A rental firm needs a small, uncrewed, battery-electric tracked vehicle. Its customers drive it by radio along a route before people use it, and carry supplies or sensors on a flat deck. Hirers overload it, run it into kerbs and return it muddy. Depot staff must be able to tow a dead one and change worn running gear with ordinary tools. It must stop if the radio link is lost, and have a stop control on the vehicle.

It is a middle-priced product: cost matters, but so do lost hire days. The maker is a steel fabrication and machining shop. It has no press tools for large sheet, and its tumbler takes pieces up to 300 mm.

The firm's chargers give 48 V and 30 A through a two-pole 50 A plug with a pilot contact. Its recovery gear uses 1 t shackles.

| Need | Target or limit |
|---|---|
| Yearly volume | 120 |
| Payload | 100 kg |
| Load deck | at least 1,100 x 600 mm, at most 500 mm high |
| Overall length, width | at most 1,450, 850 mm |
| Empty mass | at most 400 kg |
| Top speed | 8 km/h |
| Supply, total drive power | 48 V, 3.6 kW |
| Laden climb | 45° briefly, 10° lasting |
| Turning circle, over all | at most 1.6 m |
| Laden ground pressure | at most 20 kPa |
| Clearance between tracks | at least 75 mm |
| Level running per charge | 3 h |
| Radio range | 500 m |
| Pull on each recovery point | 5 kN |
| Weather | rain, mud, spray; IP54; no wading |

---

**What the slopes and the turn demand**

I design for 350 kg empty, 450 kg laden. With rolling resistance taken as 8% of the load on the ground, a 45° bank needs 450 x 9.81 x (0.707 + 0.057) = 3.4 kN. A 10° hill needs 1.1 kN. The bank sets peak torque and the hill sets rated torque.

The turning circle settles the steering. One motor with a clutch and brake per side would pivot about a stopped track, and the far deck corner would sweep 1.76 m. Two motors running opposite ways turn the vehicle about its middle, within 1.45 m.

**A deck above the tracks**

Ground pressure picks the track. At the brief's limit of 500 kg laden, with 810 mm on the ground, 150 mm tracks give 4,905 / (2 x 0.15 x 0.81) = 20.2 kPa. Standard 180 mm tracks give 16.8 kPa, so I buy 180 x 72 x 37.

A deck between them could be only 850 - 2 x 180 = 490 mm wide. It therefore goes over the tracks: 1,250 x 720 mm, its face 445.5 mm up. The hull between the tracks is 300 mm wide.

The deck is 3 mm plate on a welded frame of 40 x 40 x 2 tube. A hard case for the frame is the whole payload on the edge over one outrigger: 981 N x 210 mm = 206 N m on a section modulus of 3.5 cm³, or 59 MPa in S235.

**Getting two drives into a 300 mm hull**

Each motor with brake and encoder is 293 mm long. Two in line across the vehicle need 586 mm, more than the 490 mm between tracks at the width limit. They lie lengthwise, side by side, on right-angle gearboxes.

Each is a 48 V, 1.8 kW servo of 5.73 N m rated and 17.2 N m peak. Through 13:1 at 92% efficiency the sprocket gets 68 N m rated and 205 N m peak. Eight teeth at 72 mm pitch make a 91.7 mm pitch radius, so the bank asks 155 N m a side and the hill 51 N m. At 3,000 rpm the speed is 3,000 / 13 x 0.576 m = 133 m/min, or 7.98 km/h. A 20:1 gearbox would climb longer but run at only 5.2 km/h.

Each 16 N m spring brake holds 208 N m at the sprocket. A 6 mm key releases it through a plug in the hull's side, so a dead vehicle rolls.

**Keeping track pull off the gearbox**

A stone caught in the track could load a sprocket with an estimated 12.7 kN, still to be tested. If the gearbox carried the sprocket, the lever from its side face would be 137 mm: 1,740 N m, or 413 MPa in a 35 mm shaft. So the shaft has its own cast housing on the hull wall, with bearings 56 mm apart and the sprocket 49.5 mm beyond the outer one. Bending falls to 629 N m and 149 MPa, in 42CrMo4.

The outer bearing takes 12.7 x 105.5 / 56 = 23.9 kN, hence a roller bearing of 48 kN static rating. The inner takes 11.2 kN, within a 6207's 15.3 kN. The gearbox rides on the shaft with a torque arm. A 12 mm doubler spreads the pull into side, rear wall and bottom.

**Running gear that gives way only to stones**

Sprung rollers would add pivots to wear in mud. At 8 km/h I accept rigid ones, four a side in a bent 6 mm channel. Each is sized for 2.5 kN against a static share of 552 N. Its 20 mm axle sees 1,250 N x 36 mm, or 57 MPa. With the vehicle lifted and the track off, open slots let a roller drop out once its two nuts are loosened.

The idler slides on a fork. In reverse at peak torque the track pulls 205 / 0.0917 = 2.24 kN and leaves the idler 52° below level, pushing it back with 1.62 x 2.24 = 3.6 kN. A die spring of 107 N/mm, compressed 42 mm, holds 4.5 kN, so normal driving doesn't move it. A stone does, through 20 mm, up to 6.6 kN. An M20 screw sets the tension, and the fork can go back 50 mm to change a track.

The fork's tube slides in acetal liners, because painted steel on steel would scrape and rust.

**Steel, iron and bought parts at 120 a year**

Hull and frames are S235, laser-cut, bent and welded; tubes are sawn. This needs no press tools. Small plates with exposed edges are tumbled, and long edges that hands meet are broken on a router or mill. Rollers, idlers and bearing housings are ductile iron: sand patterns pay at these numbers, and only the working faces, bores and holes are machined. The wheels' bores run straight through, with circlips as shoulders, so both bearing seats are cut in one holding. The liner halves need a mould, kept to two plates without slides.

Tracks, motors, gearboxes, drivers, battery, bearings, seals and switchgear are bought.

**Power, heat and water in one box**

Level running at 8 km/h takes 353 N x 2.22 m/s = 0.78 kW at the tracks, about 1.1 kW from the battery with losses. A 100 Ah pack holds 4.8 kWh. It is built 216 mm wide to lift out between deck spines 220 mm apart.

The charging socket feeds the battery through a relay that the plug's pilot closes. Its blades are dead without a plug, and driving is barred with one in. The rear stop button, the radio's stop contact, which a lost link also opens, and a watchdog lie in series; any of them opens the contactor and closes the brakes.

Two fans draw air through filters at the rear and blow it out at the front sides. Foam gaskets seal hull, deck and panel. Braking resistors sit on a finned sink under the floor. Power cables run along the right wall and signals along the left; none crosses a moving joint. Both antennas stand outside the steel, on a ledge behind the deck.

**Building it, and opening it again**

The welded hull takes the heat sink and braking resistors, then the gearmotors, lowered in and slid back. Bearing housings enter from outside, then sprockets, then the complete roller frames, each on two dowels and eight M12 screws. Shelf, switchgear, battery and panel follow. Tracks are levered on, then the deck frame and plate are fitted. In service, 16 bolts free the plate and expose the battery and electronics; rollers, idlers and tracks need no hull opened.

**Verdict on each target**

- Volume: suits these processes. Cost: not costed; to be added up before release.
- Payload: met, 100 kg; 59 MPa in the outrigger, which yields at 235 / 59 = 4 times that load. Tipping when overloaded has yet to be worked out. On a 45° bank a loose load slides unless friction reaches 1, so four lashing eyes of 8 mm plate are welded under the deck's rim, in line with the outriggers. They lie 41 mm above the tracks, with their holes 13 mm outside them; loose strap ends must be tied up, or a track takes them in. With friction at an estimated 0.2, two straps over the load must press it down with 694 / 0.2 - 694 = 2.8 kN, or 0.7 kN an eye. Each eye is sized for 2 kN: on a lever of 30 mm that makes 148 MPa in its 38 x 8 mm section, and 2 kN x 236 mm = 472 N m makes 135 MPa in the outrigger. The eye's foot then pulls with 2 kN x 30 / 28 = 2.1 kN at its inner weld; that weld and the rim's 2 mm wall behind it are unproven, and to be tested.
- Deck: met, 1,250 x 720 mm at 445.5 mm. Screw heads stand 6 mm proud, making 451.5 mm.
- Length and width: met, 1,275 mm over the antenna ledge and 782 mm over the lashing eyes, which stand 31 mm outside the deck each side. They and the roller axles, 10 mm outside it, will take knocks. A kerb hit at 8 km/h brings 0.5 x 450 x 2.22² = 1.1 kJ, of which the idler springs take 2 x 5.55 kN x 20 mm = 0.22 kJ; what forks, frames and axle ends then bear must be calculated.
- Mass: met at 350 kg, to be confirmed by weighing.
- Speed: met to rounding, 7.98 km/h.
- Supply and power: met, 48 V and 2 x 1.8 kW.
- Climb: missed until the tallest permitted load is worked out. The torque is enough, 155 of 205 N m briefly and 51 of 68 N m lasting. The tracks' grip must reach tan 45° = 1, which mud won't give, so the buyer must still say on what ground the bank counts. Grip, and tipping with a high or off-centre load, are to be tested. A tilt sensor on the controller board stops the vehicle before that load tips it, then lets it only back out. The load's height, and the sensor's limit with it, have to be worked out for the spring brakes snapping shut downhill; the height may be low for 45°. Above about 15° the motors run beyond their rating, and on a long steep climb they would be cut back until the vehicle ran back. Before that, the controller stops both tracks and keeps up their torque until the spring brakes have closed. These hold 208 N m a side, and the bank asks 450 x 9.81 x 0.707 / 2 x 0.0917 = 143 N m at rest. This halt is to be tested.
- Turning circle: 1.45 m by size, but not shown on dry concrete. A laden turn there needs an estimated 190 N m, close to the peak of 205; to be tested. If it needs more, the gearbox ratio must rise, at the cost of speed.
- Ground pressure: met as an average, 15.1 kPa; an off-centre load raises it on one side, to 19.8 kPa with its middle on the deck's edge. That is too near 20 to call before weighing.
- Clearance: met, 86 mm under the rollers' inner nuts.
- Running time and radio range: to be tested. The whip stands 50 mm above the deck face and folds on a spring.- Weather: IP54 is missed until the fans' outlets get filters or shutters, since dust passes their louvres when the fans stand still; then to be tested.
- Recovery: to be tested. The 10 mm eyes with 20 mm holes fit a 1 t shackle's 17 mm jaw and 11 mm pin. The eye itself sees only 5,000 N / 240 mm² = 21 MPa, but its welds and the 4 mm walls behind them are unproven.

One more trade-off: with a full battery, braking heat limits a laden 20° descent to an estimated 1.5 km/h.

Open points, not in the model below yet:
- The tallest permitted load, and the tilt sensor's limit that follows from it: this holds up release.
- Filters or shutters at the fans' outlets.

design.py (build123d, millimetres) builds the pieces and their assembly, and ends with product, the parts list, where each made piece names the folder of its shop programs. Its other words: bodies: what moves as one, the first standing still; joins: how the copies of a body hold; joints: a tree, each at 0 in the pose drawn; stops: copies that meet at the end of a range; couples: gears, screws, belts and cables; followers: pushed along until they touch; rolls: how it runs on the floor; springs: their two ends; cables: drawn only; order: each copy with the way it comes from, and how far; show: about six seconds of the product at work; along: threaded on before the wire is fixed; carries: the load of its use; yearly: how many are made in a year; spec: the ratings, loads, sizes and flows of such a product; drives: what moves each axis; tools: tool points with their payload. Part 1 of 4:

FILE: design.py
"""Tracked route-proving vehicle, flat-deck build. Its own axes: X forward (idler end, control panel), Y left, Z up."""

import math
from collections import namedtuple

from build123d import *


SIDES = RIGHT, LEFT = -1, 1
NAMES = ("right", "left")
ENDS = (-1, 1)
UP = (Align.CENTER, Align.CENTER, Align.MIN)
DOWN = (Align.CENTER, Align.CENTER, Align.MAX)
AHEAD = (Align.MIN, Align.CENTER, Align.CENTER)
CLEAR = {3: 3.4, 4: 4.5, 5: 5.5, 6: 6.6, 8: 9, 10: 11, 12: 13.5, 16: 17.5}
PITCH = {3: 0.5, 4: 0.7, 5: 0.8, 6: 1, 8: 1.25, 10: 1.5, 12: 1.75, 14: 1.5, 16: 2, 20: 2.5}  # coarse, but for the screw plugs' M14
WASHER = {6: (6.4, 12, 1.6), 8: (8.4, 16, 1.6), 12: (13, 24, 2.5), 16: (17, 30, 3)}  # ISO 7089: bore, outside, thickness
BONDED_SEAL = (8.7, 14, 1)  # sealing washer for M8
WIDE_WASHER = (5.3, 15, 2)  # DIN 7349, M5
CLINCH = {5: (6.4, 8.7, 2), 6: (8.7, 11, 4)}  # clinch nuts: shank, body, height
LEAD_IN = 0.8
EDGE_BREAK = 0.4  # on cut edges that a hand meets; it is cut by the programs, or tumbled, and not drawn

# ---- Track: standard 180 x 72 x 37, steel cords and forged cores
TRACK_Y, TRACK_W, LINKS = 260, 180, 37
CARCASS, LUG_H, CORD = 14, 16, 6.7
LUG_TOP = [(-3, 15), (17, 15), (15, 32), (6, 38), (6, 62), (9, 87), (-9, 87), (-6, 62), (-6, 36)]  # along, across
LUG_FOOT = [(-15, 12), (27, 12), (26, 36), (19, 42), (19, 62), (23, 89.5), (-23, 89.5), (-19, 62), (-19, 34)]
SIPE_W, SIPE_DEPTH, SIPE_YS, END_SIPE_ANGLES = 2, 1.2, range(24, 80, 11), (-24, 0, 24)
BRIDGE_H, WINDOW_L, WINDOW_W = 7, 42, 23
HORN_H, HORN_GAP = 22, 26

# ---- Wheels
WHEEL_Z, WRAP_R = 236, 85  # sprocket and idler: axis height, radius under the track
SPROCKET_X, IDLER_X = -495, 488
ROLLER_R, ROLLER_HALF = 70, 75
ROLLER_Z = ROLLER_R + CARCASS + LUG_H
FRAME_X = -5
ROLLER_XS = [FRAME_X + x for x in (-405, -170, 170, 405)]
ROLLER_WAIST_R, ROLLER_GAP, ROLLER_CONE, ROLLER_WEB, ROLLER_RIM = 32, 25, 9, 10, 6
IDLER_HALF, IDLER_HUB_R, IDLER_WEB, IDLER_RIM = 11, 36, 12, 16
Hub = namedtuple("Hub", "bore outside width seat half collar clamp clip groove_d groove_w")
ROLLER_HUB = Hub(20, 47, 14, 50, 58, 28, 77.6, 1.75, 49.5, 1.85)  # bearings 6204, circlips DIN 472
IDLER_HUB = Hub(25, 52, 15, 22, 30, 32, 32, 2, 55, 2.15)  # bearings 6205, circlips DIN 472
WHEEL_SEAL_W, BEARING_GRIP = 7, 0.02  # the wheels' bores are N7, since their outer rings turn
# Room at each cheek while a wheel goes in; its nuts or screws then draw the cheeks onto the collars.
WHEEL_PLAY = 0.4
ROLLER_SHIM = 1  # rings DIN 988, 0.5 or 1.5 where a frame came out narrow or wide
AXLE_THREAD, AXLE_PLAIN, AXLE_RELIEF, AXLE_HALF = 16, 83, 4, 110
IDLER_AXLE_HALF, IDLER_THREAD_L = IDLER_HUB.clamp - 0.5, 24

# ---- Roller frame
FRAME_T, FRAME_BEND, FRAME_TOP, FRAME_FOOT = 6, 8, 206, 68
FRAME_HALF = ROLLER_HUB.clamp + ROLLER_SHIM + WHEEL_PLAY + FRAME_T
FRAME_REAR, FRAME_HEEL, FRAME_WEB_END, FRAME_NOSE, FRAME_EAR = -428, -466, 398, 478, 216
SCALLOP_LAND, SCALLOP_TOP = 52, 100
AXLE_SLOT = ROLLER_HUB.bore + 0.5
TAB_SLOT, TAB_SLOT_X, TAB_SLOT_Z = (26, 6), 355, 165
WHEEL_NOTCH_L, IDLER_NOTCH_W, SPROCKET_NOTCH_W = 46, 100, 100  # the fork's plate runs over the one, and the sprocket slides off its hub within the other
CROSS_XS = [FRAME_X + e * 288 for e in ENDS]
PAD_L, PAD_T, PAD_Z = 144, 15, (96, 194)
PAD_BOLT, PAD_BOLTS = 12, [(e * 52, z) for e in ENDS for z in (116, 145)]
DOWEL_D, DOWEL_L, DOWEL_Z, DOWEL_SLOT = 12, 24, 176, (14, 12.4)  # the slot takes up what welding leaves between two dowels

# ---- Tensioner
# The guide is a bent channel on the roller frame, with no seam inside: its bore holds 0.5, its coat takes 0.16 and the liner's two walls stray 0.2, against 1 of play.
# The slider is stock tube: it strays 0.5, and with coat and liner 0.9, against 1.2 of play.
GUIDE_BORE, GUIDE_WALL, GUIDE_R, GUIDE_X = 2 * (WHEEL_Z - FRAME_TOP), 3, 6, (110, 337)
GUIDE = GUIDE_BORE + 2 * GUIDE_WALL
SLIDER, SLIDER_WALL, SLIDER_R, SLIDER_X = 50, 3, 6, (162, 390)
LINER_L, LINER_LIP, LINER_FIT, LINER_PLAY, LINER_R, LINER_GAP, LINER_DRAFT = 213, 3, 1, 1.2, 2, 4, 0.6
LINER_LEAN = 4  # the ends of its legs, along which the mould's halves shut
PEG_X, PEG_HOLE, PEG_D, PEG_L, PEG_CORE, PEG_ROOT = 174, 12, 11.2, 3, 6.5, 1
GREASE_POCKET, GREASE_POCKET_X = (32, 90), 245
GUIDE_DRAIN_D, GUIDE_DRAIN_X = 10, 120
GUIDE_END_T, TENSION_THREAD, TENSION_L, TENSION_TIP = 20, 20, 120, 168
SADDLE_XS, SADDLE_T, SADDLE_FOOT, SADDLE_KNEE = (195, 330), 6, 64, 252
COVER_X, COVER_T, COVER_HALF, COVER_TOP = (160, 382), 3, 49, 280
COVER_SKIRT, COVER_TAIL, COVER_TAIL_L = 265, 242, 28
SKID_X, SKID_L, SKID_W, SKID_H, SKID_RAMP = 225, 130, 20, 40, 30  # its top lies 1 mm under the taut track, between the horns
SKID_SCREWS, SKID_WELL_D, SKID_WELL = [(e * 50, 0) for e in ENDS], 13, 20
FORK_PLATE, FORK_PLATE_T, FORK_ARM_T, FORK_ARM_H = (92, 56), 10, 8, 48
FORK_HALF = IDLER_HUB.clamp + WHEEL_PLAY
SEAT_D, SEAT_T, SEAT_CUP, SEAT_PILOT_D, SEAT_PILOT_L, SEAT_BORE = 42, 14, 4, 20, 38, 13.5  # the tension screw's chamfered end bears on the land round the bore
# Die spring, ISO 10243 yellow (extra heavy): 4.5 kN as fitted and 6.6 kN at its stop, where it has gone 62 of the 63.5 mm that its class allows.
# Peak torque in reverse loads the idler with 3.6 kN, the brake with 3.7 kN.
SPRING_BORE, SPRING_D, SPRING_FREE, SPRING_RATE = 21, 39, 254, 107
TIE, TIE_L = 8, 200  # the screw that keeps the spring compressed on its fork
SPRING_X = TENSION_TIP - SEAT_CUP + SEAT_T
SPRING_L = SLIDER_X[1] - SPRING_X
TIE_X = SLIDER_X[1] + FORK_PLATE_T - TIE_L
SLIDE_TRAVEL, SCREW_TRAVEL, RECOIL = SLIDER_X[1] - GUIDE_X[1] - LINER_LIP, TENSION_TIP - GUIDE_X[0] + GUIDE_END_T, 20
STOP_TUBE_D, STOP_TUBE_WALL, STOP_TUBE_L = 20, 4, SPRING_L - SEAT_PILOT_L - RECOIL

# ---- Hull
HULL_HALF, HULL_END, HULL_BOTTOM, HULL_TOP = 150, 595, 200, 395
WALL, FLOOR_T, HULL_LIP = 4, 3, 36
WALL_Y, WALL_X, FLOOR_Z, LIP_Z = HULL_HALF - WALL, HULL_END - WALL, HULL_BOTTOM + FLOOR_T, HULL_TOP - WALL
END_LIP, END_LIP_TONGUE = 20, 5  # beyond the side walls' lips, and between them
PAN_FRONT, PAN_BOTTOM, DRAIN_D = -386, 136, 10
PAN_CHAMFER = 60  # the rear corner lies inside the tracks' slope, so that they meet a kerb first
TUBE, RAIL_WALL, RAIL_R, CAP_T = 40, 3, 5, 3
RAIL_Y, RAIL_Z = HULL_HALF - TUBE / 2, HULL_BOTTOM - TUBE / 2
RAIL_L = HULL_END - CAP_T - PAN_FRONT
CROSS_TUBE, CROSS_WALL, CROSS_R = 60, 4, 8
CROSS_Z = HULL_BOTTOM - TUBE - CROSS_TUBE / 2
END_PLATE_T = TRACK_Y - FRAME_HALF - PAD_T - HULL_HALF
DOUBLER, DOUBLER_T, DOUBLER_REACH = 170, 12, WALL_X + SPROCKET_X  # it reaches the rear wall and the bottom
FLOOR_DRAINS = [(574, s * 72) for s in SIDES]  # where the front bay is lowest on a descent
VENT_X, VENT_Z, VENT_W, VENT_L, VENT_PITCH, VENTS = 520, 318, 6, 64, 10, 7
INTAKES, INTAKE = [(s * 78, 328) for s in SIDES], (92, 104)
GRILLE, GRILLE_T, GRILLE_HOLES, LOUVRES = 120, 12, 105, 8
PANEL_T, PANEL_FLANGE, PANEL_SCREW_X, PANEL_SCREW_ZS = 2, 34, 575, (270, 355)
# The panel clears the welded hull by 2 all round. A shim under each screw, 1 to 3 thick as the hull came out, fills that room but for the two coats.
PANEL_ROOM, PANEL_SHIM, COATS, PANEL_SLOT = 2, (6.4, 18), 0.2, (11, 7.6)  # the slots let it be pressed onto its gasket
PANEL_GASKET_T, PANEL_GASKET_W, PANEL_SQUEEZE = 6, 8, 2
PANEL_X, PANEL_HALF = WALL_X + PANEL_GASKET_T - PANEL_SQUEEZE + PANEL_T, HULL_HALF + PANEL_ROOM + COATS + PANEL_T
PANEL_Z = (HULL_BOTTOM + PANEL_ROOM, LIP_Z - PANEL_ROOM)
HATCH_HALF, HATCH_Z = 134, (215, 382)  # the opening behind the panel
# Hull and deck frame are drilled after welding from one template, which holds 0.3; the holes allow 1 each way.
HULL_SCREWS, HULL_SCREW_HOLE = [(x, s * RAIL_Y) for s in SIDES for x in (-550, 0, 550)], 10
EYE_W, EYE_T, EYE_REACH, EYE_HOLE = 44, 10, 26, 20  # for a shackle of 1 t
REAR_EYE_Y, REAR_EYE_Z = 138, 230  # in line with the doublers

# ---- Rear wall: nothing stands on the deck, or hangs on its plate
STOP_BUTTON_Z, STOP_BUTTON_HOLE = 310, 22.3  # struck from behind, by hand or foot
GLAND_Z, GLAND_D, GLAND_L, GLAND_THREAD_L, AERIAL_LEAD = 370, 16, 22, 8, 3
LEDGE_END, LEDGE_HALF = 650, 68  # the rear lip runs on behind the deck's edge, and carries the antennas
ANTENNAS_AT, SMA_HOLE = dict(radio=(-639, 50), satellite=(-639, -50)), 6.6
WHIP_BASE, WHIP_SPRING, WHIP = (16, 12), (12, 48), (7, 100)  # diameter and height of each part; its spring lets it fold under a load
HELIX = (19, 49)  # the satellite antenna ends just under the deck's face

# ---- Deck
DECK_L, DECK_W, DECK_T, DECK_WALL, DECK_TUBE_R = 1250, 720, 3, 2, 4
RIVET_NUT_D, RIVET_NUT_L, RIVET_THREAD_L, RIVET_HEAD_D = 11, 19, 15, 15
# The rivet nuts' heads and the sleeves set both gaps. Between the two weldments the foam is squeezed 3 mm, which is more than they are out of flat.
HULL_GAP, HULL_GASKET_T, DECK_GAP, DECK_GASKET_T, GASKET_W = 5, 8, 2.5, 4, 34
DECK_PAD_T, DECK_DRAIN_D, SIDE_DRAIN_XS, END_DRAIN_YS = DECK_GASKET_T, 6, (-570, 570), (-310, 310)
DECK_TUBE_Z = HULL_TOP + HULL_GAP + TUBE / 2
DECK_PLATE_Z = DECK_TUBE_Z + TUBE / 2 + DECK_GAP
DECK_TOP = DECK_PLATE_Z + DECK_T
DECK_END_X, DECK_SIDE_Y = (DECK_L - TUBE) / 2, (DECK_W - TUBE) / 2
SIDE_SCREW_XS, END_SCREW_YS, SPINE_SCREW_XS = (-500, 0, 500), (-260, 260), (-200, 200)
RIM_BOLTS = [(x, s * DECK_SIDE_Y) for s in SIDES for x in SIDE_SCREW_XS] + [(e * DECK_END_X, y) for e in ENDS for y in END_SCREW_YS]
DECK_SCREWS = [(e * DECK_END_X, 0) for e in ENDS] + [(x, s * RAIL_Y) for s in SIDES for x in SPINE_SCREW_XS]  # over the hull, into closed rivet nuts
DECK_SLEEVE_D, DECK_SLEEVE_WALL, DECK_SLEEVE_HOLE, DECK_SLEEVE_L = 12, 1.5, 12.5, TUBE - DECK_WALL + DECK_GAP
SPINE_L, OUTRIGGER_L = DECK_L - 2 * TUBE, DECK_W / 2 - TUBE - HULL_HALF
OUTRIGGER_XS, ACCESS_D = (-330, 0, 330), 16
LASH_XS, LASH_W, LASH_T, LASH_HOLE, LASH_HOLE_Y, LASH_FOOT = OUTRIGGER_XS[::2], 38, 8, 18, 12, 32  # eyes for the hooks of 25 mm straps

# ---- Final drive; sizes along the shaft run outboard from the vehicle's middle
# The gearbox rides on the shaft, and a torque arm with a rubber bush keeps it from turning: only the housing's two bearings set the shaft's axis.
GEAR_RATIO, GEAR_OFFSET, GEAR_HALF, GEAR_R, GEAR_NOSE, GEAR_Y, QUILL_HALF = 13, 75, 56, 86, 112, 67, 60
SPIGOT_D, GEAR_PCD, GEAR_BOLT, GEAR_BOLT_COUNT, GEAR_THREAD_L = 95, 115, 8, 8, 18  # side flange of a size 075 gearbox
ARM_L, ARM_W, ARM_T, ARM_BOLT, ARM_Y = 200, 48, 5, 12, GEAR_Y + GEAR_HALF
GEAR_PAD, GEAR_PAD_T = (60, 70), WHEEL_Z - GEAR_R - PAN_BOTTOM - WALL
MOTOR_SQUARE, MOTOR_PCD, MOTOR_SHAFT, MOTOR_SHAFT_L, MOTOR_FLANGE_T = 110, 130, 19, 40, 12  # standard 110 servo flange
STATOR_L, BRAKE_L, ENCODER_L = 193, 65, 35
MOTOR_X, MOTOR_Z = SPROCKET_X + GEAR_NOSE, WHEEL_Z + GEAR_OFFSET
LEAD_AT, LEAD_PITCH = (STATOR_L - 5, -68), 16
BRAKE_GLAND, ENCODER_GLAND = (STATOR_L + 52, -10, 62), (STATOR_L + BRAKE_L + 18, 10, 62)
RELEASE_AT, RELEASE_D, RELEASE_HEAD, RELEASE_KEY = (STATOR_L + 35, -21), 10, (16, 5), 6  # the brake's hand release
RELEASE_PORT_D, PLUG_HEAD, PLUG_L = 14, (19, 5), 12  # its port in the hull's side, and the screw plug there
# A stone that drives the idler to its stop against a dry liner (friction 0.3) pulls the track with 7.1 kN, and the sprocket with 12.7 kN.
SHAFT_D, SHAFT_BEARING_D, SHAFT_BEARING_W = 35, 72, 17
SHAFT_SEAT_D, SHAFT_SLIP_D, SHAFT_COLLAR_D, SHAFT_Y = 35.01, 34.98, 42, (1.5, 285)
INNER_BEARING_Y, OUTER_BEARING_Y = 146, 202
BORE_CLIP_T, BORE_GROOVE_D, BORE_GROOVE_W = 2.5, 75, 2.65  # DIN 472, 72
SHAFT_CLIP_T, SHAFT_GROOVE_D, SHAFT_GROOVE_W = 1.5, 33, 1.6  # DIN 471, 35
END_CLIP_T, END_GROOVE_D, END_GROOVE_W = 1.75, 31.5, 1.85  # crescent circlip 35, pushed on from the side between the two gearboxes
KEY_W, KEY_H, KEY_DEPTH, KEY_HUB = 10, 8, 5, 20.8  # DIN 6885
GEAR_KEY, HUB_KEY = (GEAR_Y, 80), (256, 45)  # middle, length
HOUSING_Y, HOUSING_FLANGE_D, HOUSING_FLANGE_T, HOUSING_D = (139, 232), 140, 14, 90
HOUSING_SPIGOT_D, WALL_BORE, SEAL_D, SEAL_W = 94.95, 95.4, 65, 8
O_RING_D, O_RING_CORD, O_GROOVE_W, O_GROOVE_DEPTH = 128, 2.5, 3.4, 1.9  # squeezed 24 %, outside the screws
HUB_Y = (OUTER_BEARING_Y + SHAFT_BEARING_W, 287)
HUB_NOSE_D, HUB_SLEEVE_D, HUB_FLANGE_D, HUB_FLANGE_T, HUB_PILOT_D = 46, 50, 108, 12, 60
RING_T, RING_PCD, RING_BOLT, RING_PLAY, RING_HOLE_D, RING_HOLE_PCD = 20, 84, 10, 0.3, 20, 132
TEETH, TOOTH_TIP_R, TOOTH_FOOT, TOOTH_TIP = 8, 100, 12.5, 5  # half angles of a tooth
RING_Y = TRACK_Y - RING_T / 2
END_WASHER_D, END_WASHER_T, END_BOLT, END_THREAD_L = 50, 8, 12, 26

# ---- Battery, 48 V 100 Ah: a pack built to the hull's width, of 15 prismatic cells 130 x 37 x 200
BATTERY, BATTERY_X = (460, 216, 222), 210
TRAY_T, TRAY_H, TRAY_PLAY, MAT_T, MAT_W, MAT_SQUEEZE = 3, 34, 1, 8, 20, 2.5
BATTERY_Z = FLOOR_Z + TRAY_T + MAT_T - MAT_SQUEEZE
STOP_W, STOP_L, STOP_T = 35, 200, 20
STOP_X = BATTERY[0] / 2 + TRAY_PLAY + STOP_W / 2
STRAP_W, STRAP_T, STRAP_Y, STRAP_SCREW_X = 30, 3, 80, STOP_X + 5
POST_Z, PLUS_Y, MINUS_Y, BMS_AT = 380, 42, -50, (10, 366)

# ---- Equipment shelf
SHELF, SHELF_X, SHELF_TOP, SHELF_T = (380, 216), -350, 378, 4  # it lifts out between the deck's spines
SHELF_SCREWS, SHELF_HOLE = [(SHELF_X + e * 180, s * 99) for s in SIDES for e in ENDS], 9  # under wide washers: each allows 2 for the welded hull
BRACKET_T, BRACKET_W, BRACKET_H, BRACKET_TOP, NUT_ROOM_D = 3, 60, 28, SHELF_TOP - SHELF_T, 14
BRACKET_SCREW_XS, BRACKET_SCREW_Z = (-135, 0, 135), 356
DRIVER, DRIVER_X, DRIVER_Y, DRIVER_FOOT_T, DRIVER_LEDGE = (190, 100, 58), -280, 56, 6, 13
DRIVER_HOLES = [(e * 89, s * 43) for e in ENDS for s in SIDES]
DRIVER_POST_YS, DRIVER_POST_Z, DRIVER_PLUG_Z = (-32, -16, 0, 16, 32), 36, 15  # plus, minus, U, V, W
BOARD, BOARD_T, BOARD_R, BOARD_AT, STANDOFF_L, STANDOFF_D = (100, 100), 1.6, 3, (-462, 35), 10, 4.2
BOARD_HOLES = [(e * 45, s * 45) for e in ENDS for s in SIDES]
BOARD_Z, PLUG_DEPTH = SHELF_TOP - SHELF_T + STANDOFF_L, 4
# The middle of each socket's mouth on the board's edge. No two have the same number of ways, but for the drivers', which are wired alike.
BOARD_PLUGS = {"supply": (-26.5, 50), "front": (3.5, 50), "battery": (32, 50), "left driver": (50, 21), "right driver": (50, -21),
               "radio": (7, -50), "satellite": (28, -50), "stop": (-50, -22)}
FRONT_LEADS, PLUG_PITCH = ("fan", "coil", "charge", "start", "mode"), 2.5  # they share one plug, with an empty way between two pairs
RECEIVERS_AT = dict(radio=(-498, -48), satellite=(-497, -88))
RECEIVER_SIZES = dict(radio=(60, 34, 22), satellite=(45, 34, 14))

# ---- Control panel (y, z), and the switchgear behind it
ISOLATOR_AT, ISOLATOR_NECK, ISOLATOR_SCREWS = (-30, 322), 58, 56
METER_AT, METER, METER_CUT = (51, 328), (62, 33), (58, 29)
SOCKET_AT, SOCKET, SOCKET_CUT, SOCKET_SCREWS = (52, 261), (70, 32), (41, 22), 55
BUTTON_Y, BUTTON_Z, BUTTON_D = 94, 370, 16
FAN, FAN_T, FAN_HOLES, FAN_GUARD_T, FAN_GUARD_WEB = 80, 25, 71.5, 1, 2
FAN_LOUVRE_T, FAN_LOUVRE_BLADES = 15, 5
FAN_REACH = FAN_LOUVRE_T + FAN_T
TERMINAL_X, FUSE_LOOP_Y = PANEL_X - 49, 96
Block = namedtuple("Block", "at size holes")  # a unit that is held by its feet
FUSE = Block((540, PLUS_Y), (92, 34, 36), [(-20, 0), (36, 0)])
FUSE_BOX = Block((551, -16), (68, 76, 36), [(22, s * 26) for s in SIDES])
BUSBAR = Block((503, -92), (24, 100, 36), [(0, -8), (0, 36)])
CONTACTOR = Block((551, -92), (68, 64, 40), [(22, -6), (-22, 22)])
RELAY = Block((512, 104), (56, 44, 26), [(18, s * 8 - 6) for s in SIDES])
RESISTORS = [Block((-190, s * 26), (165, 40, 20), [(e * 73, 0) for e in ENDS]) for s in SIDES]
CONVERTER = Block((400, 290), (68, 68, 32), [(e * 24, e * 24) for e in ENDS])  # on the left wall, at (x, z)
FLOOR_STUDS, RESISTOR_SCREWS, WALL_STUDS = ([(unit.at[0] + x, unit.at[1] + y) for unit in units for x, y in unit.holes]
                                            for units in ((FUSE, FUSE_BOX, BUSBAR, CONTACTOR, RELAY), RESISTORS, (CONVERTER,)))
STUD_D, FLOOR_STUD_L, WALL_STUD_L, BLOCK_FOOT_T, WELL_D = 5, 25, 15, 4, 14
SPACER = (5.3, 15, 8)  # the switchgear stands clear of the floor, so that water runs under it to the drains
SWITCHGEAR_Z = FLOOR_Z + SPACER[2]
# The braking resistors stand in a window of the floor on a heat sink, whose fins lie in the open air between the rails, above the cross member.
SINK_X, SINK_L, SINK_BASE, FIN_H, FIN_PITCH, FINS, FIN_ROOT, FIN_TIP = -205, 340, 8, 28, 13, 16, 3.6, 2
SINK_WINDOW, SINK_SCREWS = (185, 104), [(SINK_X + x, s * 5 * FIN_PITCH) for s in SIDES for x in (-135, -45, 45, 135)]
BIG_CABLE, FEED, MOTOR_LEAD = 11, 8, 7  # 35, 16 and 10 mm2
POWER_YS, POWER_ZS = (-120, -133), (250, 266)  # lanes along the right wall: minus below, plus above
SIGNAL_YS = dict(battery=114.5, fan=119.5, coil=124, charge=128, start=131.5, mode=135, supply=141)  # lanes along the left wall
SIGNAL_ZS = (366, 386)  # beside the battery, and over the shelf's bracket
CLAMP_XS, CLAMP_W = (50, 210, 370), 14

TRANSMITTER_AT = (-502, -25)


# ================================================================ shapes that several pieces share

def bent(points, thickness, radius):
    """Section of a bent sheet: its middle line runs through the corner points."""
    points = [Vector(*p) for p in points]
    ways = [(b - a).normalized() for a, b in zip(points, points[1:])]
    lefts = [Vector(-w.Y, w.X) for w in ways]
    shifts = [lefts[0], *((a + b) / (1 + a.dot(b)) for a, b in zip(lefts, lefts[1:])), lefts[-1]]
    turns = [a.cross(b).Z for a, b in zip(ways, ways[1:])]
    with BuildSketch() as section:
        with BuildLine():
            faces = {hand: [p + s * hand * thickness / 2 for p, s in zip(points, shifts)] for hand in (1, -1)}
            for hand, corners in faces.items():
                FilletPolyline(*corners, radius=[radius + thickness * (turn * hand < 0) for turn in turns])
            Line(faces[1][0], faces[-1][0])
            Line(faces[1][-1], faces[-1][-1])
        make_face()
    return section.sketch


def tube_section(size, wall, radius):
    with BuildSketch() as section:
        RectangleRounded(size, size, radius)
        RectangleRounded(size - 2 * wall, size - 2 * wall, radius - wall, mode=Mode.SUBTRACT)
    return section.sketch


def lathe_section(profile, rounds=()):
    """Half section (r, z) of a round piece; rounds lists (corner, radius)."""
    with BuildSketch(Plane.XZ) as section:
        Polygon(*profile, align=None)
        for corner, radius in rounds:
            fillet(section.vertices().sort_by_distance((*corner, 0))[0], radius)
    return section.sketch


def both_halves(half):
    """A profile that is drawn for z >= 0, and its mirror image."""
    return half + [(r, -z) for r, z in half[::-1]]


def sleeve_profile(bore, outside, length, edge=0.4):
    r0, r1 = bore / 2, outside / 2
    return [(r0 + edge, 0), (r1 - edge, 0), (r1, edge), (r1, length - edge), (r1 - edge, length), (r0 + edge, length), (r0, length - edge), (r0, edge)]


def polar(radius, degrees):
    return radius * math.cos(math.radians(degrees)), radius * math.sin(math.radians(degrees))


def circle_of(diameter, count, start=0):
    return [polar(diameter / 2, start + k * 360 / count) for k in range(count)]


def square_of(size):
    return [(e * size / 2, s * size / 2) for e in ENDS for s in SIDES]


def across(x):
    """The plane across the vehicle at x: its own x is Y, its own y is Z."""
    return Plane.YZ.offset(x)


def pan_chamfer(depth):
    """The leg of the drive pan's chamfer at that depth under its outer face."""
    return PAN_CHAMFER - depth * (2 - math.sqrt(2))


GEAR_BOLTS = circle_of(GEAR_PCD, GEAR_BOLT_COUNT, 180 / GEAR_BOLT_COUNT)


# ================================================================ deck

def make_deck_plate():
    with BuildPart() as plate:
        with BuildSketch():
            RectangleRounded(DECK_L, DECK_W, DECK_TUBE_R)
            with Locations(RIM_BOLTS + DECK_SCREWS):
                Circle(CLEAR[8] / 2 + 0.5, mode=Mode.SUBTRACT)
        extrude(amount=DECK_T)
    return plate.part


def foam_frame(inner_end, outer_end, corner, holes, thickness):
    with BuildPart() as gasket:
        with BuildSketch():
            RectangleRounded(2 * outer_end, 2 * RAIL_Y + GASKET_W, corner)
            RectangleRounded(2 * inner_end, 2 * RAIL_Y - GASKET_W, 4, mode=Mode.SUBTRACT)
            with Locations(holes):
                Circle(ACCESS_D / 2 + 1, mode=Mode.SUBTRACT)
        extrude(amount=thickness)
    return gasket.part


def make_hull_gasket():
    """Seals the hull's lips under the deck frame."""
    return foam_frame(WALL_X - END_LIP_TONGUE, WALL_X + END_LIP, 6, HULL_SCREWS, HULL_GASKET_T)


def make_deck_gasket():
    """Seals the deck frame under the plate."""
    return foam_frame(DECK_END_X - GASKET_W / 2, DECK_L / 2, 1, HULL_SCREWS + DECK_SCREWS, DECK_GASKET_T)


def make_deck_pad():
    """Soft foam on the rim and the outriggers of one side. The plate lies on it, and with the gasket it closes the deck's edge and the sleeves' holes."""
    inner, strip = RAIL_Y + GASKET_W / 2, TUBE - DECK_TUBE_R
    with BuildPart() as pad:
        with BuildSketch() as outline:
            with Locations((0, inner)):
                Rectangle(DECK_L, DECK_W / 2 - inner, align=(Align.CENTER, Align.MIN))
                Rectangle(DECK_L - 2 * strip, DECK_W / 2 - strip - inner, align=(Align.CENTER, Align.MIN), mode=Mode.SUBTRACT)
            with Locations([(x, inner) for x in OUTRIGGER_XS]):
                Rectangle(strip - DECK_TUBE_R, DECK_W / 2 - inner, align=(Align.CENTER, Align.MIN))
            fillet(outline.vertices().filter_by(lambda v: v.Y > inner + 1), DECK_TUBE_R)
            with Locations([(x, y) for x, y in RIM_BOLTS if y > 0]):
                Circle(DECK_SLEEVE_HOLE / 2, mode=Mode.SUBTRACT)
        extrude(amount=DECK_PAD_T)
    return pad.part


def mitred_tube(length, bolts, drains, nuts=()):
    """A tube of the deck's rim, long on its -Y side, with holes for through bolts and their sleeves, to drain, and for rivet nuts."""
    with BuildPart() as tube:
        extrude(across(0) * tube_section(TUBE, DECK_WALL, DECK_TUBE_R), amount=length / 2, both=True)
        with BuildSketch():
            Polygon((-length / 2 - 1, -TUBE / 2 - 1), (length / 2 + 1, -TUBE / 2 - 1), (length / 2 - TUBE - 1, TUBE / 2 + 1),
                    (TUBE + 1 - length / 2, TUBE / 2 + 1), align=None)
        extrude(amount=TUBE, both=True, mode=Mode.INTERSECT)
        with Locations([(x, 0) for x in bolts]):
            Cylinder(DECK_SLEEVE_HOLE / 2, TUBE, align=UP, mode=Mode.SUBTRACT)
            Cylinder(CLEAR[8] / 2, TUBE, align=DOWN, mode=Mode.SUBTRACT)
        with Locations([(x, 0) for x in drains]):
            Cylinder(DECK_DRAIN_D / 2, TUBE, align=DOWN, mode=Mode.SUBTRACT)
        for x in nuts:
            with Locations((x, 0)):
                Cylinder(RIVET_NUT_D / 2, TUBE, align=UP, mode=Mode.SUBTRACT)
    return tube.part


def make_deck_side():
    return mitred_tube(DECK_L, SIDE_SCREW_XS, SIDE_DRAIN_XS)


def make_deck_end():
    return mitred_tube(DECK_W, END_SCREW_YS, END_DRAIN_YS, nuts=[0])


def make_deck_sleeve():
    """Keeps a through bolt from crushing the rim's tube."""
    return ring(DECK_SLEEVE_D - 2 * DECK_SLEEVE_WALL, DECK_SLEEVE_D, DECK_SLEEVE_L)


def make_deck_spine():
    with BuildPart() as spine:
        extrude(across(0) * tube_section(TUBE, DECK_WALL, DECK_TUBE_R), amount=SPINE_L / 2, both=True)
        with Locations([(x, 0) for x in SPINE_SCREW_XS]):
            Cylinder(RIVET_NUT_D / 2, TUBE, align=UP, mode=Mode.SUBTRACT)
        with Locations([(x, 0) for x, y in HULL_SCREWS if y > 0]):  # the screws drop through the top wall and bear on the lower one
            Cylinder(ACCESS_D / 2, TUBE, align=UP, mode=Mode.SUBTRACT)
            Cylinder(HULL_SCREW_HOLE / 2, TUBE, align=DOWN, mode=Mode.SUBTRACT)
    return spine.part


def plain_tube(size, wall, radius, length, vent=0):
    """A sawn tube along X; one that is welded shut has a vent hole underneath."""
    with BuildPart() as tube:
        extrude(across(0) * tube_section(size, wall, radius), amount=length / 2, both=True)
        if vent:
            Cylinder(vent / 2, size, align=DOWN, mode=Mode.SUBTRACT)
    return tube.part


VENT_HOLE = 5


def make_deck_outrigger():
    return plain_tube(TUBE, DECK_WALL, DECK_TUBE_R, OUTRIGGER_L, VENT_HOLE)


def make_lashing_eye():
    """Its foot lies under the deck's rim, whose outer face is y = 0, and its hole outside."""
    with BuildPart() as eye:
        with BuildSketch():
            with Locations((0, -LASH_FOOT)):
                Rectangle(LASH_W, LASH_FOOT + LASH_HOLE_Y, align=(Align.CENTER, Align.MIN))
            with Locations((0, LASH_HOLE_Y)):
                Circle(LASH_W / 2)
                Circle(LASH_HOLE / 2, mode=Mode.SUBTRACT)
        extrude(amount=-LASH_T)
    return eye.part


# ================================================================ hull

def hull_side(side, studs=()):
    """Side wall with its top lip, the deeper drive bay at the rear, the fan's slots, and the holes of drive, brake release, shelf and panel."""
    y, z = side * (HULL_HALF - WALL / 2), HULL_TOP - WALL / 2
    bottom, leg = PAN_BOTTOM + WALL, pan_chamfer(WALL)
    with BuildPart() as wall:
        extrude(across(0) * bent([(y, PAN_BOTTOM), (y, z), (side * (HULL_HALF - HULL_LIP), z)], WALL, WALL), amount=WALL_X, both=True)
        with BuildSketch(Plane.XZ) as outline:
            Polygon((-WALL_X, bottom + leg), (leg - WALL_X, bottom), (PAN_FRONT - WALL, bottom), (PAN_FRONT - WALL, FLOOR_Z), (WALL_X + 1, FLOOR_Z),
                    (WALL_X + 1, HULL_TOP + 1), (-WALL_X, HULL_TOP + 1), align=None)
            fillet(outline.vertices().filter_by(lambda v: v.Y < FLOOR_Z - 1), WALL + 1)
            with Locations((SPROCKET_X, WHEEL_Z)):
                Circle(WALL_BORE / 2, mode=Mode.SUBTRACT)
                with Locations(GEAR_BOLTS):
                    Circle(CLEAR[GEAR_BOLT] / 2, mode=Mode.SUBTRACT)
                with Locations((ARM_L, 0)):
                    Circle(CLEAR[ARM_BOLT] / 2, mode=Mode.SUBTRACT)
            with Locations((MOTOR_X + RELEASE_AT[0], MOTOR_Z + RELEASE_AT[1])):
                Circle(RELEASE_PORT_D / 2, mode=Mode.SUBTRACT)  # M14 x 1.5
            with Locations([(SHELF_X + x, BRACKET_SCREW_Z) for x in BRACKET_SCREW_XS]):
                Circle(CLEAR[5] / 2, mode=Mode.SUBTRACT)
            with Locations([(PANEL_SCREW_X, z) for z in PANEL_SCREW_ZS]):
                Circle(CLINCH[6][0] / 2, mode=Mode.SUBTRACT)
            with Locations((VENT_X, VENT_Z)):
                with GridLocations(VENT_PITCH, 0, VENTS, 1):
                    SlotOverall(VENT_L, VENT_W, rotation=90, mode=Mode.SUBTRACT)
                with Locations(square_of(FAN_HOLES)):
                    Circle(4 / 2, mode=Mode.SUBTRACT)  # M4
            for stud in studs:
                with Locations(stud):
                    Circle(STUD_D / 2, mode=Mode.SUBTRACT)
        extrude(amount=HULL_HALF + 1, both=True, mode=Mode.INTERSECT)
        with Locations([(x, y, HULL_TOP) for x, y in HULL_SCREWS]):
            Cylinder(RIVET_NUT_D / 2, WALL, align=DOWN, mode=Mode.SUBTRACT)
    return wall.part


def make_right_hull_side():
    return hull_side(RIGHT)


def make_left_hull_side():
    return hull_side(LEFT, WALL_STUDS)


def make_end_lip():
    """Closes the hull's top rim at the front, so that the gasket lies on steel all round."""
    with BuildPart() as lip:
        with BuildSketch() as outline:
            Rectangle(END_LIP, 2 * HULL_HALF, align=(Align.MIN, Align.CENTER))
            fillet(outline.vertices().group_by(Axis.X)[-1], 6)
            Rectangle(END_LIP_TONGUE, 2 * (HULL_HALF - HULL_LIP) - 0.4, align=(Align.MAX, Align.CENTER))
        extrude(amount=WALL)
    return lip.part


def make_rear_lip():
    """The same at the rear, with the antennas' ledge."""
    with BuildPart() as lip:
        with BuildSketch() as outline:
            add(make_end_lip().faces().sort_by(Axis.Z)[0])
            Rectangle(LEDGE_END - WALL_X, 2 * LEDGE_HALF, align=(Align.MIN, Align.CENTER))
            fillet(outline.vertices().filter_by(lambda v: v.X > 1 and abs(abs(v.Y) - LEDGE_HALF) < 0.01), 12)
            with Locations([(-x - WALL_X, -y) for x, y in ANTENNAS_AT.values()]):
                Circle(SMA_HOLE / 2, mode=Mode.SUBTRACT)
        extrude(amount=WALL, dir=(0, 0, 1))
    return lip.part


def make_tow_eye():
    """To tow, lash or lift by; its foot lies on x = 0."""
    with BuildPart() as eye:
        with BuildSketch():
            Rectangle(EYE_REACH, EYE_W, align=(Align.MIN, Align.CENTER))
            with Locations((EYE_REACH, 0)):
                Circle(EYE_W / 2)
                Circle(EYE_HOLE / 2, mode=Mode.SUBTRACT)
        extrude(amount=EYE_T / 2, both=True)
    return eye.part


def make_panel_frame():
    """Braces the hull's open front, and is the seat of the panel's gasket."""
    with BuildPart() as frame:
        with BuildSketch() as outline:
            with Locations((0, FLOOR_Z)):
                Rectangle(2 * WALL_Y, LIP_Z - FLOOR_Z, align=(Align.CENTER, Align.MIN))
            fillet(outline.vertices().group_by(Axis.Y)[-1], WALL + 1)
            with Locations((0, sum(HATCH_Z) / 2)):
                RectangleRounded(2 * HATCH_HALF, HATCH_Z[1] - HATCH_Z[0], 8, mode=Mode.SUBTRACT)
        extrude(amount=WALL)
    return frame.part


def make_floor():
    with BuildPart() as floor:
        with BuildSketch():
            with Locations(((PAN_FRONT + WALL_X) / 2, 0)):
                Rectangle(WALL_X - PAN_FRONT, 2 * HULL_HALF)
            with Locations((RESISTORS[0].at[0], 0)):
                RectangleRounded(*SINK_WINDOW, 6, mode=Mode.SUBTRACT)
            for holes, d in ((FLOOR_STUDS, STUD_D), (SINK_SCREWS, CLEAR[5]), (FLOOR_DRAINS, DRAIN_D)):
                with Locations(holes):
                    Circle(d / 2, mode=Mode.SUBTRACT)
        extrude(amount=FLOOR_T)
    return floor.part


SINK_HALF = (FINS - 1) * FIN_PITCH / 2 + FIN_ROOT / 2
SINK_SECTION = [(SINK_HALF, 0), (-SINK_HALF, 0), *(((k - (FINS - 1) / 2) * FIN_PITCH + y / 2, -SINK_BASE - z) for k in range(FINS)
                                                   for y, z in ((-FIN_ROOT, 0), (-FIN_TIP, FIN_H), (FIN_TIP, FIN_H), (FIN_ROOT, 0)))]
SINK_HOLES = [(x - SINK_X, y) for x, y in SINK_SCREWS + RESISTOR_SCREWS]


def make_heat_sink():
    """A length of finned profile, with its flat face on z = 0; the tapped holes come out between the fins."""
    with BuildPart() as sink:
        with BuildSketch(across(0)):
            Polygon(*SINK_SECTION, align=None)
        extrude(amount=SINK_L / 2, both=True)
        with Locations(SINK_HOLES):
            Hole(5 / 2, SINK_BASE)  # M5
    return sink.part


def make_drive_pan():
    """Bottom of the drive bay and rear wall in one, with a drain, the windows of the air intakes, and holes for the stop button and the gland."""
    front, rear, bottom, leg = PAN_FRONT - WALL / 2, WALL / 2 - HULL_END, PAN_BOTTOM + WALL / 2, pan_chamfer(WALL / 2)
    with BuildPart() as pan:
        extrude(Plane.XZ * bent([(front, FLOOR_Z), (front, bottom), (rear + leg, bottom), (rear, bottom + leg), (rear, LIP_Z)], WALL, WALL),
                amount=HULL_HALF, both=True)
        with BuildSketch(across(-HULL_END)):
            with Locations(INTAKES):
                RectangleRounded(*INTAKE, 6)
                with Locations(square_of(GRILLE_HOLES)):
                    Circle(4 / 2)  # M4
            for z, d in ((STOP_BUTTON_Z, STOP_BUTTON_HOLE), (GLAND_Z, GLAND_D + 0.3)):
                with Locations((0, z)):
                    Circle(d / 2)
        extrude(amount=WALL, mode=Mode.SUBTRACT)
        with Locations((SPROCKET_X, 0, PAN_BOTTOM)):
            Cylinder(DRAIN_D / 2, WALL, align=UP, mode=Mode.SUBTRACT)
    return pan.part


def make_gearbox_pad():
    """The gearmotor rests on it while its shaft is out."""
    with BuildPart() as pad:
        with BuildSketch():
            RectangleRounded(*GEAR_PAD, 6)
        extrude(amount=GEAR_PAD_T)
    return pad.part


def make_doubler():
    """Centres and carries the bearing housing, and leads the track's pull into the side, the rear wall and the bottom."""
    low, high, leg = -DOUBLER_REACH, DOUBLER - DOUBLER_REACH, pan_chamfer(WALL)
    with BuildPart() as doubler:
        with BuildSketch() as outline:
            Polygon((low, low + leg), (low + leg, low), (high, low), (high, high), (low, high), align=None)
            *others, free = outline.vertices().sort_by_distance((-DOUBLER, -DOUBLER, 0))
            fillet(others, 2 * WALL)
            fillet(outline.vertices().sort_by_distance(free)[0], 30)
            Circle(SPIGOT_D / 2, mode=Mode.SUBTRACT)
            with Locations(GEAR_BOLTS):
                Circle(GEAR_BOLT / 2, mode=Mode.SUBTRACT)  # M8
        extrude(amount=DOUBLER_T)
        chamfer(doubler.edges().filter_by(GeomType.CIRCLE).filter_by(lambda e: abs(e.radius - SPIGOT_D / 2) < 0.01).sort_by(Axis.Z)[-1], LEAD_IN)
    return doubler.part


def make_rail():
    return plain_tube(TUBE, RAIL_WALL, RAIL_R, RAIL_L, VENT_HOLE)


def make_rail_cap():
    with BuildPart() as cap:
        with BuildSketch():
            RectangleRounded(TUBE, TUBE, RAIL_R)
        extrude(amount=CAP_T)
    return cap.part


def make_cross_member():
    return plain_tube(CROSS_TUBE, CROSS_WALL, CROSS_R, 2 * HULL_HALF, VENT_HOLE)


PAD_MID = sum(PAD_Z) / 2


def joint_plate(thickness, bolt_hole, dowel_slot=None):
    """One of the two plates that meet between a cross member and a roller frame."""
    with BuildPart() as plate:
        with BuildSketch():
            RectangleRounded(PAD_L, PAD_Z[1] - PAD_Z[0], 10)
            with Locations([(x, z - PAD_MID) for x, z in PAD_BOLTS]):
                Circle(bolt_hole / 2, mode=Mode.SUBTRACT)
            with Locations((0, DOWEL_Z - PAD_MID)):
                if dowel_slot:
                    SlotOverall(*dowel_slot, mode=Mode.SUBTRACT)
                else:
                    Circle(DOWEL_D / 2, mode=Mode.SUBTRACT)
        extrude(amount=thickness / 2, both=True)
    return plate.part


def make_end_plate():
    return joint_plate(END_PLATE_T, CLEAR[PAD_BOLT], DOWEL_SLOT)


def make_mounting_pad():
    return joint_plate(PAD_T, PAD_BOLT)


def make_control_panel():
    x, y, back = PANEL_X - PANEL_T / 2, PANEL_HALF - PANEL_T / 2, PANEL_X - PANEL_FLANGE
    with BuildPart() as panel:
        extrude(Plane.XY.offset(PANEL_Z[0]) * bent([(back, -y), (x, -y), (x, y), (back, y)], PANEL_T, PANEL_T), amount=PANEL_Z[1] - PANEL_Z[0], dir=(0, 0, 1))
        with BuildSketch(across(PANEL_X)):
            with Locations(ISOLATOR_AT):
                Circle(ISOLATOR_NECK / 2 + 0.5)
                with Locations(square_of(ISOLATOR_SCREWS)):
                    Circle(CLEAR[4] / 2)
            with Locations(METER_AT):
                Rectangle(*METER_CUT)
            with Locations(SOCKET_AT):
                RectangleRounded(*SOCKET_CUT, 1)
                with GridLocations(SOCKET_SCREWS, 0, 2, 1):
                    Circle(CLEAR[4] / 2)
            with Locations([(s * BUTTON_Y, BUTTON_Z) for s in SIDES]):
                Circle(BUTTON_D / 2 + 0.15)
        extrude(amount=-PANEL_T, mode=Mode.SUBTRACT)
        with BuildSketch(Plane.XZ):
            with Locations([(PANEL_SCREW_X, z) for z in PANEL_SCREW_ZS]):
                SlotOverall(*PANEL_SLOT)
        extrude(amount=PANEL_HALF, both=True, mode=Mode.SUBTRACT)
    return panel.part


def make_panel_gasket():
    """A frame of foam on the back of the panel, which the panel frame and the hull's edges press in by a third."""
    width, height = 2 * (HULL_HALF - PANEL_ROOM), PANEL_Z[1] - PANEL_Z[0]
    with BuildPart() as gasket:
        with BuildSketch():
            RectangleRounded(width, height, 1)
            RectangleRounded(width - 2 * PANEL_GASKET_W, height - 2 * PANEL_GASKET_W, 4, mode=Mode.SUBTRACT)
        extrude(amount=PANEL_GASKET_T)
    return gasket.part


def make_battery_tray():
    y = BATTERY[1] / 2 + TRAY_PLAY + TRAY_T / 2
    with BuildPart() as tray:
        extrude(across(0) * bent([(-y, TRAY_H), (-y, TRAY_T / 2), (y, TRAY_T / 2), (y, TRAY_H)], TRAY_T, TRAY_T), amount=BATTERY[0] / 2 - 10, both=True)
    return tray.part


def make_battery_mat():
    """A frame of firm foam, which keeps the battery pressed against its straps."""
    length, width = BATTERY[0] - 30, BATTERY[1] - 10
    with BuildPart() as mat:
        with BuildSketch():
            RectangleRounded(length, width, 10)
            RectangleRounded(length - 2 * MAT_W, width - 2 * MAT_W, 6, mode=Mode.SUBTRACT)
        extrude(amount=MAT_T)
    return mat.part

def make_battery_stop():
    """Stops the battery endwise, and takes the screws of its straps."""
    with BuildPart() as stop:
        with BuildSketch():
            Rectangle(STOP_W, STOP_L)
            with Locations([(STRAP_SCREW_X - STOP_X, s * STRAP_Y) for s in SIDES]):
                Circle(8 / 2, mode=Mode.SUBTRACT)  # M8
        extrude(amount=STOP_T)
    return stop.part


def make_battery_strap():
    leg, toe = BATTERY[0] / 2 + TRAY_PLAY + STRAP_T / 2, STOP_X + STOP_W / 2
    foot, top = STRAP_T / 2, BATTERY_Z + BATTERY[2] - FLOOR_Z - STOP_T + STRAP_T / 2
    with BuildPart() as strap:
        extrude(Plane.XZ * bent([(-toe, foot), (-leg, foot), (-leg, top), (leg, top), (leg, foot), (toe, foot)], STRAP_T, STRAP_T), amount=STRAP_W / 2, both=True)
        with Locations([(e * STRAP_SCREW_X, 0) for e in ENDS]):
            Cylinder(CLEAR[8] / 2, STRAP_T, align=UP, mode=Mode.SUBTRACT)
    return strap.part


DRIVER_SCREWS = [(DRIVER_X + x, s * DRIVER_Y + y) for s in SIDES for x, y in DRIVER_HOLES]
STANDOFFS = [(BOARD_AT[0] + x, BOARD_AT[1] + y) for x, y in BOARD_HOLES]


def make_shelf():
    """Carries drivers, controller and receivers above the motors, and leads the drivers' heat to the hull's sides."""
    with BuildPart() as shelf:
        with BuildSketch():
            with Locations((SHELF_X, 0)):
                RectangleRounded(*SHELF, 4)
            for holes, d in ((DRIVER_SCREWS, CLINCH[5][0]), (STANDOFFS, STANDOFF_D), (SHELF_SCREWS, SHELF_HOLE)):
                with Locations(holes):
                    Circle(d / 2, mode=Mode.SUBTRACT)
        extrude(amount=SHELF_T)
    return shelf.part


def make_shelf_bracket():
    """An angle with its back on y = 0 and its top on z = 0; alike end for end, with room for the drivers' clinch nuts."""
    middle = -BRACKET_T / 2
    with BuildPart() as bracket:
        extrude(across(0) * bent([(middle, -BRACKET_H), (middle, middle), (-BRACKET_W, middle)], BRACKET_T, BRACKET_T + 1), amount=SHELF[0] / 2, both=True)
        with BuildSketch():
            with Locations([(x - SHELF_X, y - WALL_Y) for x, y in SHELF_SCREWS if y > 0]):
                Circle(CLINCH[5][0] / 2)
            with Locations([(e * (x - SHELF_X), y - WALL_Y) for x, y in DRIVER_SCREWS if y > WALL_Y - BRACKET_W for e in ENDS]):
                Circle(NUT_ROOM_D / 2)
        extrude(amount=-BRACKET_T, mode=Mode.SUBTRACT)
        with BuildSketch(Plane.XZ):
            with Locations([(x, BRACKET_SCREW_Z - BRACKET_TOP) for x in BRACKET_SCREW_XS]):
                Circle(CLINCH[5][0] / 2)
        extrude(amount=BRACKET_T, mode=Mode.SUBTRACT)
    return bracket.part


def make_controller_board():
    with BuildPart() as board:
        with BuildSketch():
            RectangleRounded(*BOARD, BOARD_R)
            with Locations(BOARD_HOLES):
                Circle(3.2 / 2, mode=Mode.SUBTRACT)
        extrude(amount=BOARD_T)
    return board.part


# ================================================================ roller frame and tensioner

def make_roller_frame():
    """A channel open downward: scalloped sides with open axle slots, an ear at the front, and notches for sprocket and idler."""
    y, z = FRAME_HALF - FRAME_T / 2, FRAME_TOP - FRAME_T / 2
    knee = FRAME_TOP - FRAME_T - FRAME_BEND  # where the bends begin
    relief = FRAME_WEB_END + FRAME_T
    with BuildPart() as frame:
        extrude(across(FRAME_REAR) * bent([(-y, knee - FRAME_T), (-y, z), (y, z), (y, knee - FRAME_T)], FRAME_T, FRAME_BEND),
                amount=FRAME_WEB_END - FRAME_REAR, dir=(1, 0, 0))
        with BuildSketch(Plane.XZ.offset(-FRAME_HALF), Plane.XZ.offset(FRAME_HALF - FRAME_T)) as sides:
            corners = [(FRAME_HEEL, 110), (FRAME_HEEL + 6, FRAME_FOOT), (FRAME_NOSE - 40, FRAME_FOOT), (FRAME_NOSE, 165), (FRAME_NOSE, FRAME_EAR), (relief, FRAME_EAR)]
            Polygon((FRAME_REAR, knee - FRAME_T), *corners, (relief, knee - FRAME_T), align=None)
            for corner, radius in zip(corners, (30, 10, 12, 30, 8, 16)):
                fillet(sides.vertices().sort_by_distance((*corner, 0))[0], radius)
            for a, b in zip(ROLLER_XS, ROLLER_XS[1:]):
                chord, rise = b - a - 2 * SCALLOP_LAND, SCALLOP_TOP - FRAME_FOOT
                radius = chord ** 2 / (8 * rise) + rise / 2
                with Locations(((a + b) / 2, SCALLOP_TOP - radius)):
                    Circle(radius, mode=Mode.SUBTRACT)
            for x in ROLLER_XS:
                with Locations((x, FRAME_FOOT)):
                    SlotCenterToCenter(2 * (ROLLER_Z - FRAME_FOOT), AXLE_SLOT, rotation=90, mode=Mode.SUBTRACT)
            fillet([v for v in sides.vertices() if abs(v.Y - FRAME_FOOT) < 0.01 and ROLLER_XS[0] - AXLE_SLOT < v.X < ROLLER_XS[-1] + AXLE_SLOT], 6)
            with Locations([(FRAME_X + e * TAB_SLOT_X, TAB_SLOT_Z) for e in ENDS]):
                Rectangle(*TAB_SLOT, mode=Mode.SUBTRACT)
        extrude(amount=FRAME_T)
        with BuildSketch(Plane.XY.offset(FRAME_TOP)):
            for x, width in ((FRAME_REAR, SPROCKET_NOTCH_W), (FRAME_WEB_END, IDLER_NOTCH_W)):
                with Locations((x, 0)):
                    RectangleRounded(2 * WHEEL_NOTCH_L, width, 6)
        extrude(amount=-FRAME_T, mode=Mode.SUBTRACT)
    return frame.part


def make_guide():
    """A channel open downward, which the roller frame closes. It has holes for the liner's pegs, and a drain on each side at its closed end."""
    middle, foot = (GUIDE - GUIDE_WALL) / 2, -GUIDE_BORE / 2
    with BuildPart() as guide:
        extrude(across(GUIDE_X[0]) * bent([(-middle, foot), (-middle, middle), (middle, middle), (middle, foot)], GUIDE_WALL, GUIDE_R - GUIDE_WALL),
                amount=GUIDE_X[1] - GUIDE_X[0], dir=(1, 0, 0))
        with BuildSketch(Plane.XZ):
            for at, d in (((PEG_X, 0), PEG_HOLE), ((GUIDE_DRAIN_X, foot), GUIDE_DRAIN_D)):
                with Locations(at):
                    Circle(d / 2)
        extrude(amount=GUIDE, both=True, mode=Mode.SUBTRACT)
    return guide.part


LINER_BACK, LINER_FACE, LINER_TIP = (GUIDE_BORE - LINER_FIT) / 2, (SLIDER + LINER_PLAY) / 2, LINER_GAP / 2
LINER_CREST = (LINER_BACK + LINER_FACE) / 2  # it is longest in the middle of its back
LINER_SPREAD, LINER_EASE = ((LINER_BACK - x) * math.tan(math.radians(LINER_DRAFT)) for x in (LINER_TIP, LINER_CREST))
LINER_SETBACK = (LINER_CREST - LINER_TIP) * math.tan(math.radians(LINER_LEAN))
LINER_LEGS = [(LINER_CREST, -LINER_L), (LINER_TIP, LINER_SETBACK - LINER_L), (LINER_TIP, LINER_LIP - LINER_SETBACK), (LINER_CREST, LINER_LIP)]  # from the side


def liner_outside():
    """A half of the liner before it is hollowed, with its lip and its peg; the guide's mouth is z = 0."""
    corner, tip = LINER_R + LINER_BACK - LINER_FACE, LINER_BACK + LINER_SPREAD
    with BuildPart() as half:
        with BuildSketch() as section:
            Polygon((LINER_TIP, -tip), (LINER_BACK, -LINER_BACK), (LINER_BACK, LINER_BACK), (LINER_TIP, tip), align=None)
            fillet(section.vertices().group_by(Axis.X)[-1], corner)
        extrude(amount=LINER_L + LINER_LIP, both=True)
        with BuildSketch(Plane.XZ):
            Polygon(*LINER_LEGS, (LINER_BACK, LINER_LIP - LINER_EASE), (LINER_BACK, LINER_EASE - LINER_L), align=None)
        extrude(amount=GUIDE, both=True, mode=Mode.INTERSECT)
        with BuildSketch(across(LINER_BACK)):
            Rectangle(2 * (LINER_BACK - corner - 1), LINER_LIP - LINER_EASE, align=(Align.CENTER, Align.MIN))
        extrude(amount=GUIDE / 2 - LINER_BACK, taper=LINER_DRAFT)
        with BuildSketch(across(LINER_BACK)), Locations((0, PEG_X - GUIDE_X[1])):
            Circle(PEG_D / 2)
        extrude(amount=PEG_L, taper=3)
        fillet(half.edges(Select.LAST).filter_by(GeomType.CIRCLE).sort_by(Axis.X)[0], PEG_ROOT)
    return half.part


def make_guide_liner():
    """Half of the slider's bearing, with a grease pocket; the gap between the halves is a grease groove.
    Each half is pushed out until its peg lies in the guide's hole, and the slider then locks both."""
    mouth = LINER_FACE + LINER_SPREAD
    with BuildPart() as liner:
        add(liner_outside())
        with BuildSketch() as hollow:
            Polygon((0, -mouth), (LINER_FACE, -LINER_FACE), (LINER_FACE, LINER_FACE), (0, mouth), align=None)
            fillet(hollow.vertices().group_by(Axis.X)[-1], LINER_R)
        extrude(amount=LINER_L, both=True, mode=Mode.SUBTRACT)
        chamfer([e for e in liner.edges(Select.NEW) if e.center().Z > 0 and e.center().X > LINER_TIP + 1], LEAD_IN)
        with BuildSketch(across(LINER_FACE)):
            with Locations((0, GREASE_POCKET_X - GUIDE_X[1])):
                RectangleRounded(*GREASE_POCKET, GREASE_POCKET[0] / 4)
            with Locations((0, PEG_X - GUIDE_X[1])):
                Circle(PEG_CORE / 2)
        extrude(amount=LINER_BACK - LINER_FACE, taper=3, mode=Mode.SUBTRACT)
    return liner.part


def make_guide_end():
    with BuildPart() as end:
        with BuildSketch() as outline:
            with Locations((0, GUIDE_WALL / 2)):
                Rectangle(GUIDE, GUIDE - GUIDE_WALL)
            fillet(outline.vertices().group_by(Axis.Y)[-1], GUIDE_R)
            Circle(TENSION_THREAD / 2, mode=Mode.SUBTRACT)  # M20
        extrude(amount=GUIDE_END_T)
    return end.part


def make_saddle():
    top, neck = COVER_TOP - COVER_T - FRAME_TOP, COVER_HALF - COVER_T - 0.2
    with BuildPart() as saddle:
        with BuildSketch() as outline:
            half = [(SADDLE_FOOT, 0), (neck, SADDLE_KNEE - FRAME_TOP), (neck, top)]
            Polygon(*half, *[(-y, z) for y, z in half[::-1]], align=None)
            fillet(outline.vertices().group_by(Axis.Y)[-1], COVER_T + 1)
            RectangleRounded(GUIDE + 1, 2 * (GUIDE - GUIDE_WALL), GUIDE_R - 2, mode=Mode.SUBTRACT)
        extrude(amount=SADDLE_T / 2, both=True)
    return saddle.part


def make_mud_cover():
    y, z = COVER_HALF - COVER_T / 2, COVER_TOP - COVER_T / 2
    with BuildPart() as cover:
        extrude(across(COVER_X[0]) * bent([(-y, COVER_TAIL), (-y, z), (y, z), (y, COVER_TAIL)], COVER_T, COVER_T), amount=COVER_X[1] - COVER_X[0], dir=(1, 0, 0))
        with BuildSketch(Plane.XZ):
            with Locations((COVER_X[0] + COVER_TAIL_L, COVER_SKIRT)):
                RectangleRounded(COVER_X[1], 2 * (COVER_SKIRT - COVER_TAIL), 8, align=(Align.MIN, Align.MAX))
        extrude(amount=COVER_HALF, both=True, mode=Mode.SUBTRACT)
        with BuildSketch(Plane.XY.offset(COVER_TOP)):  # room for the idler when it is drawn back
            with Locations((COVER_X[1], 0)):
                RectangleRounded(WHEEL_NOTCH_L, 2 * IDLER_HALF + 8, 6)
            with Locations((SKID_X, 0)), Locations(SKID_SCREWS):
                Circle(CLINCH[6][0] / 2)
        extrude(amount=-COVER_T, mode=Mode.SUBTRACT)
    return cover.part


def make_top_skid():
    """Carries the track's top run on its cores."""
    foot = SKID_L / 2 + SKID_H / math.tan(math.radians(SKID_RAMP))
    with BuildPart() as skid:
        with BuildSketch(Plane.XZ):
            Polygon((-foot, 0), (foot, 0), (SKID_L / 2, SKID_H), (-SKID_L / 2, SKID_H), align=None)
        extrude(amount=SKID_W / 2, both=True)
        with Locations((0, 0, SKID_H)), Locations(SKID_SCREWS):
            CounterBoreHole(CLEAR[6] / 2, SKID_WELL_D / 2, SKID_WELL)
    return skid.part


def make_slider():
    return plain_tube(SLIDER, SLIDER_WALL, SLIDER_R, SLIDER_X[1] - SLIDER_X[0])


def make_fork_plate():
    with BuildPart() as plate:
        with BuildSketch():
            RectangleRounded(*FORK_PLATE, 4)
            Circle(TIE / 2, mode=Mode.SUBTRACT)  # M8
        extrude(amount=FORK_PLATE_T)
    return plate.part
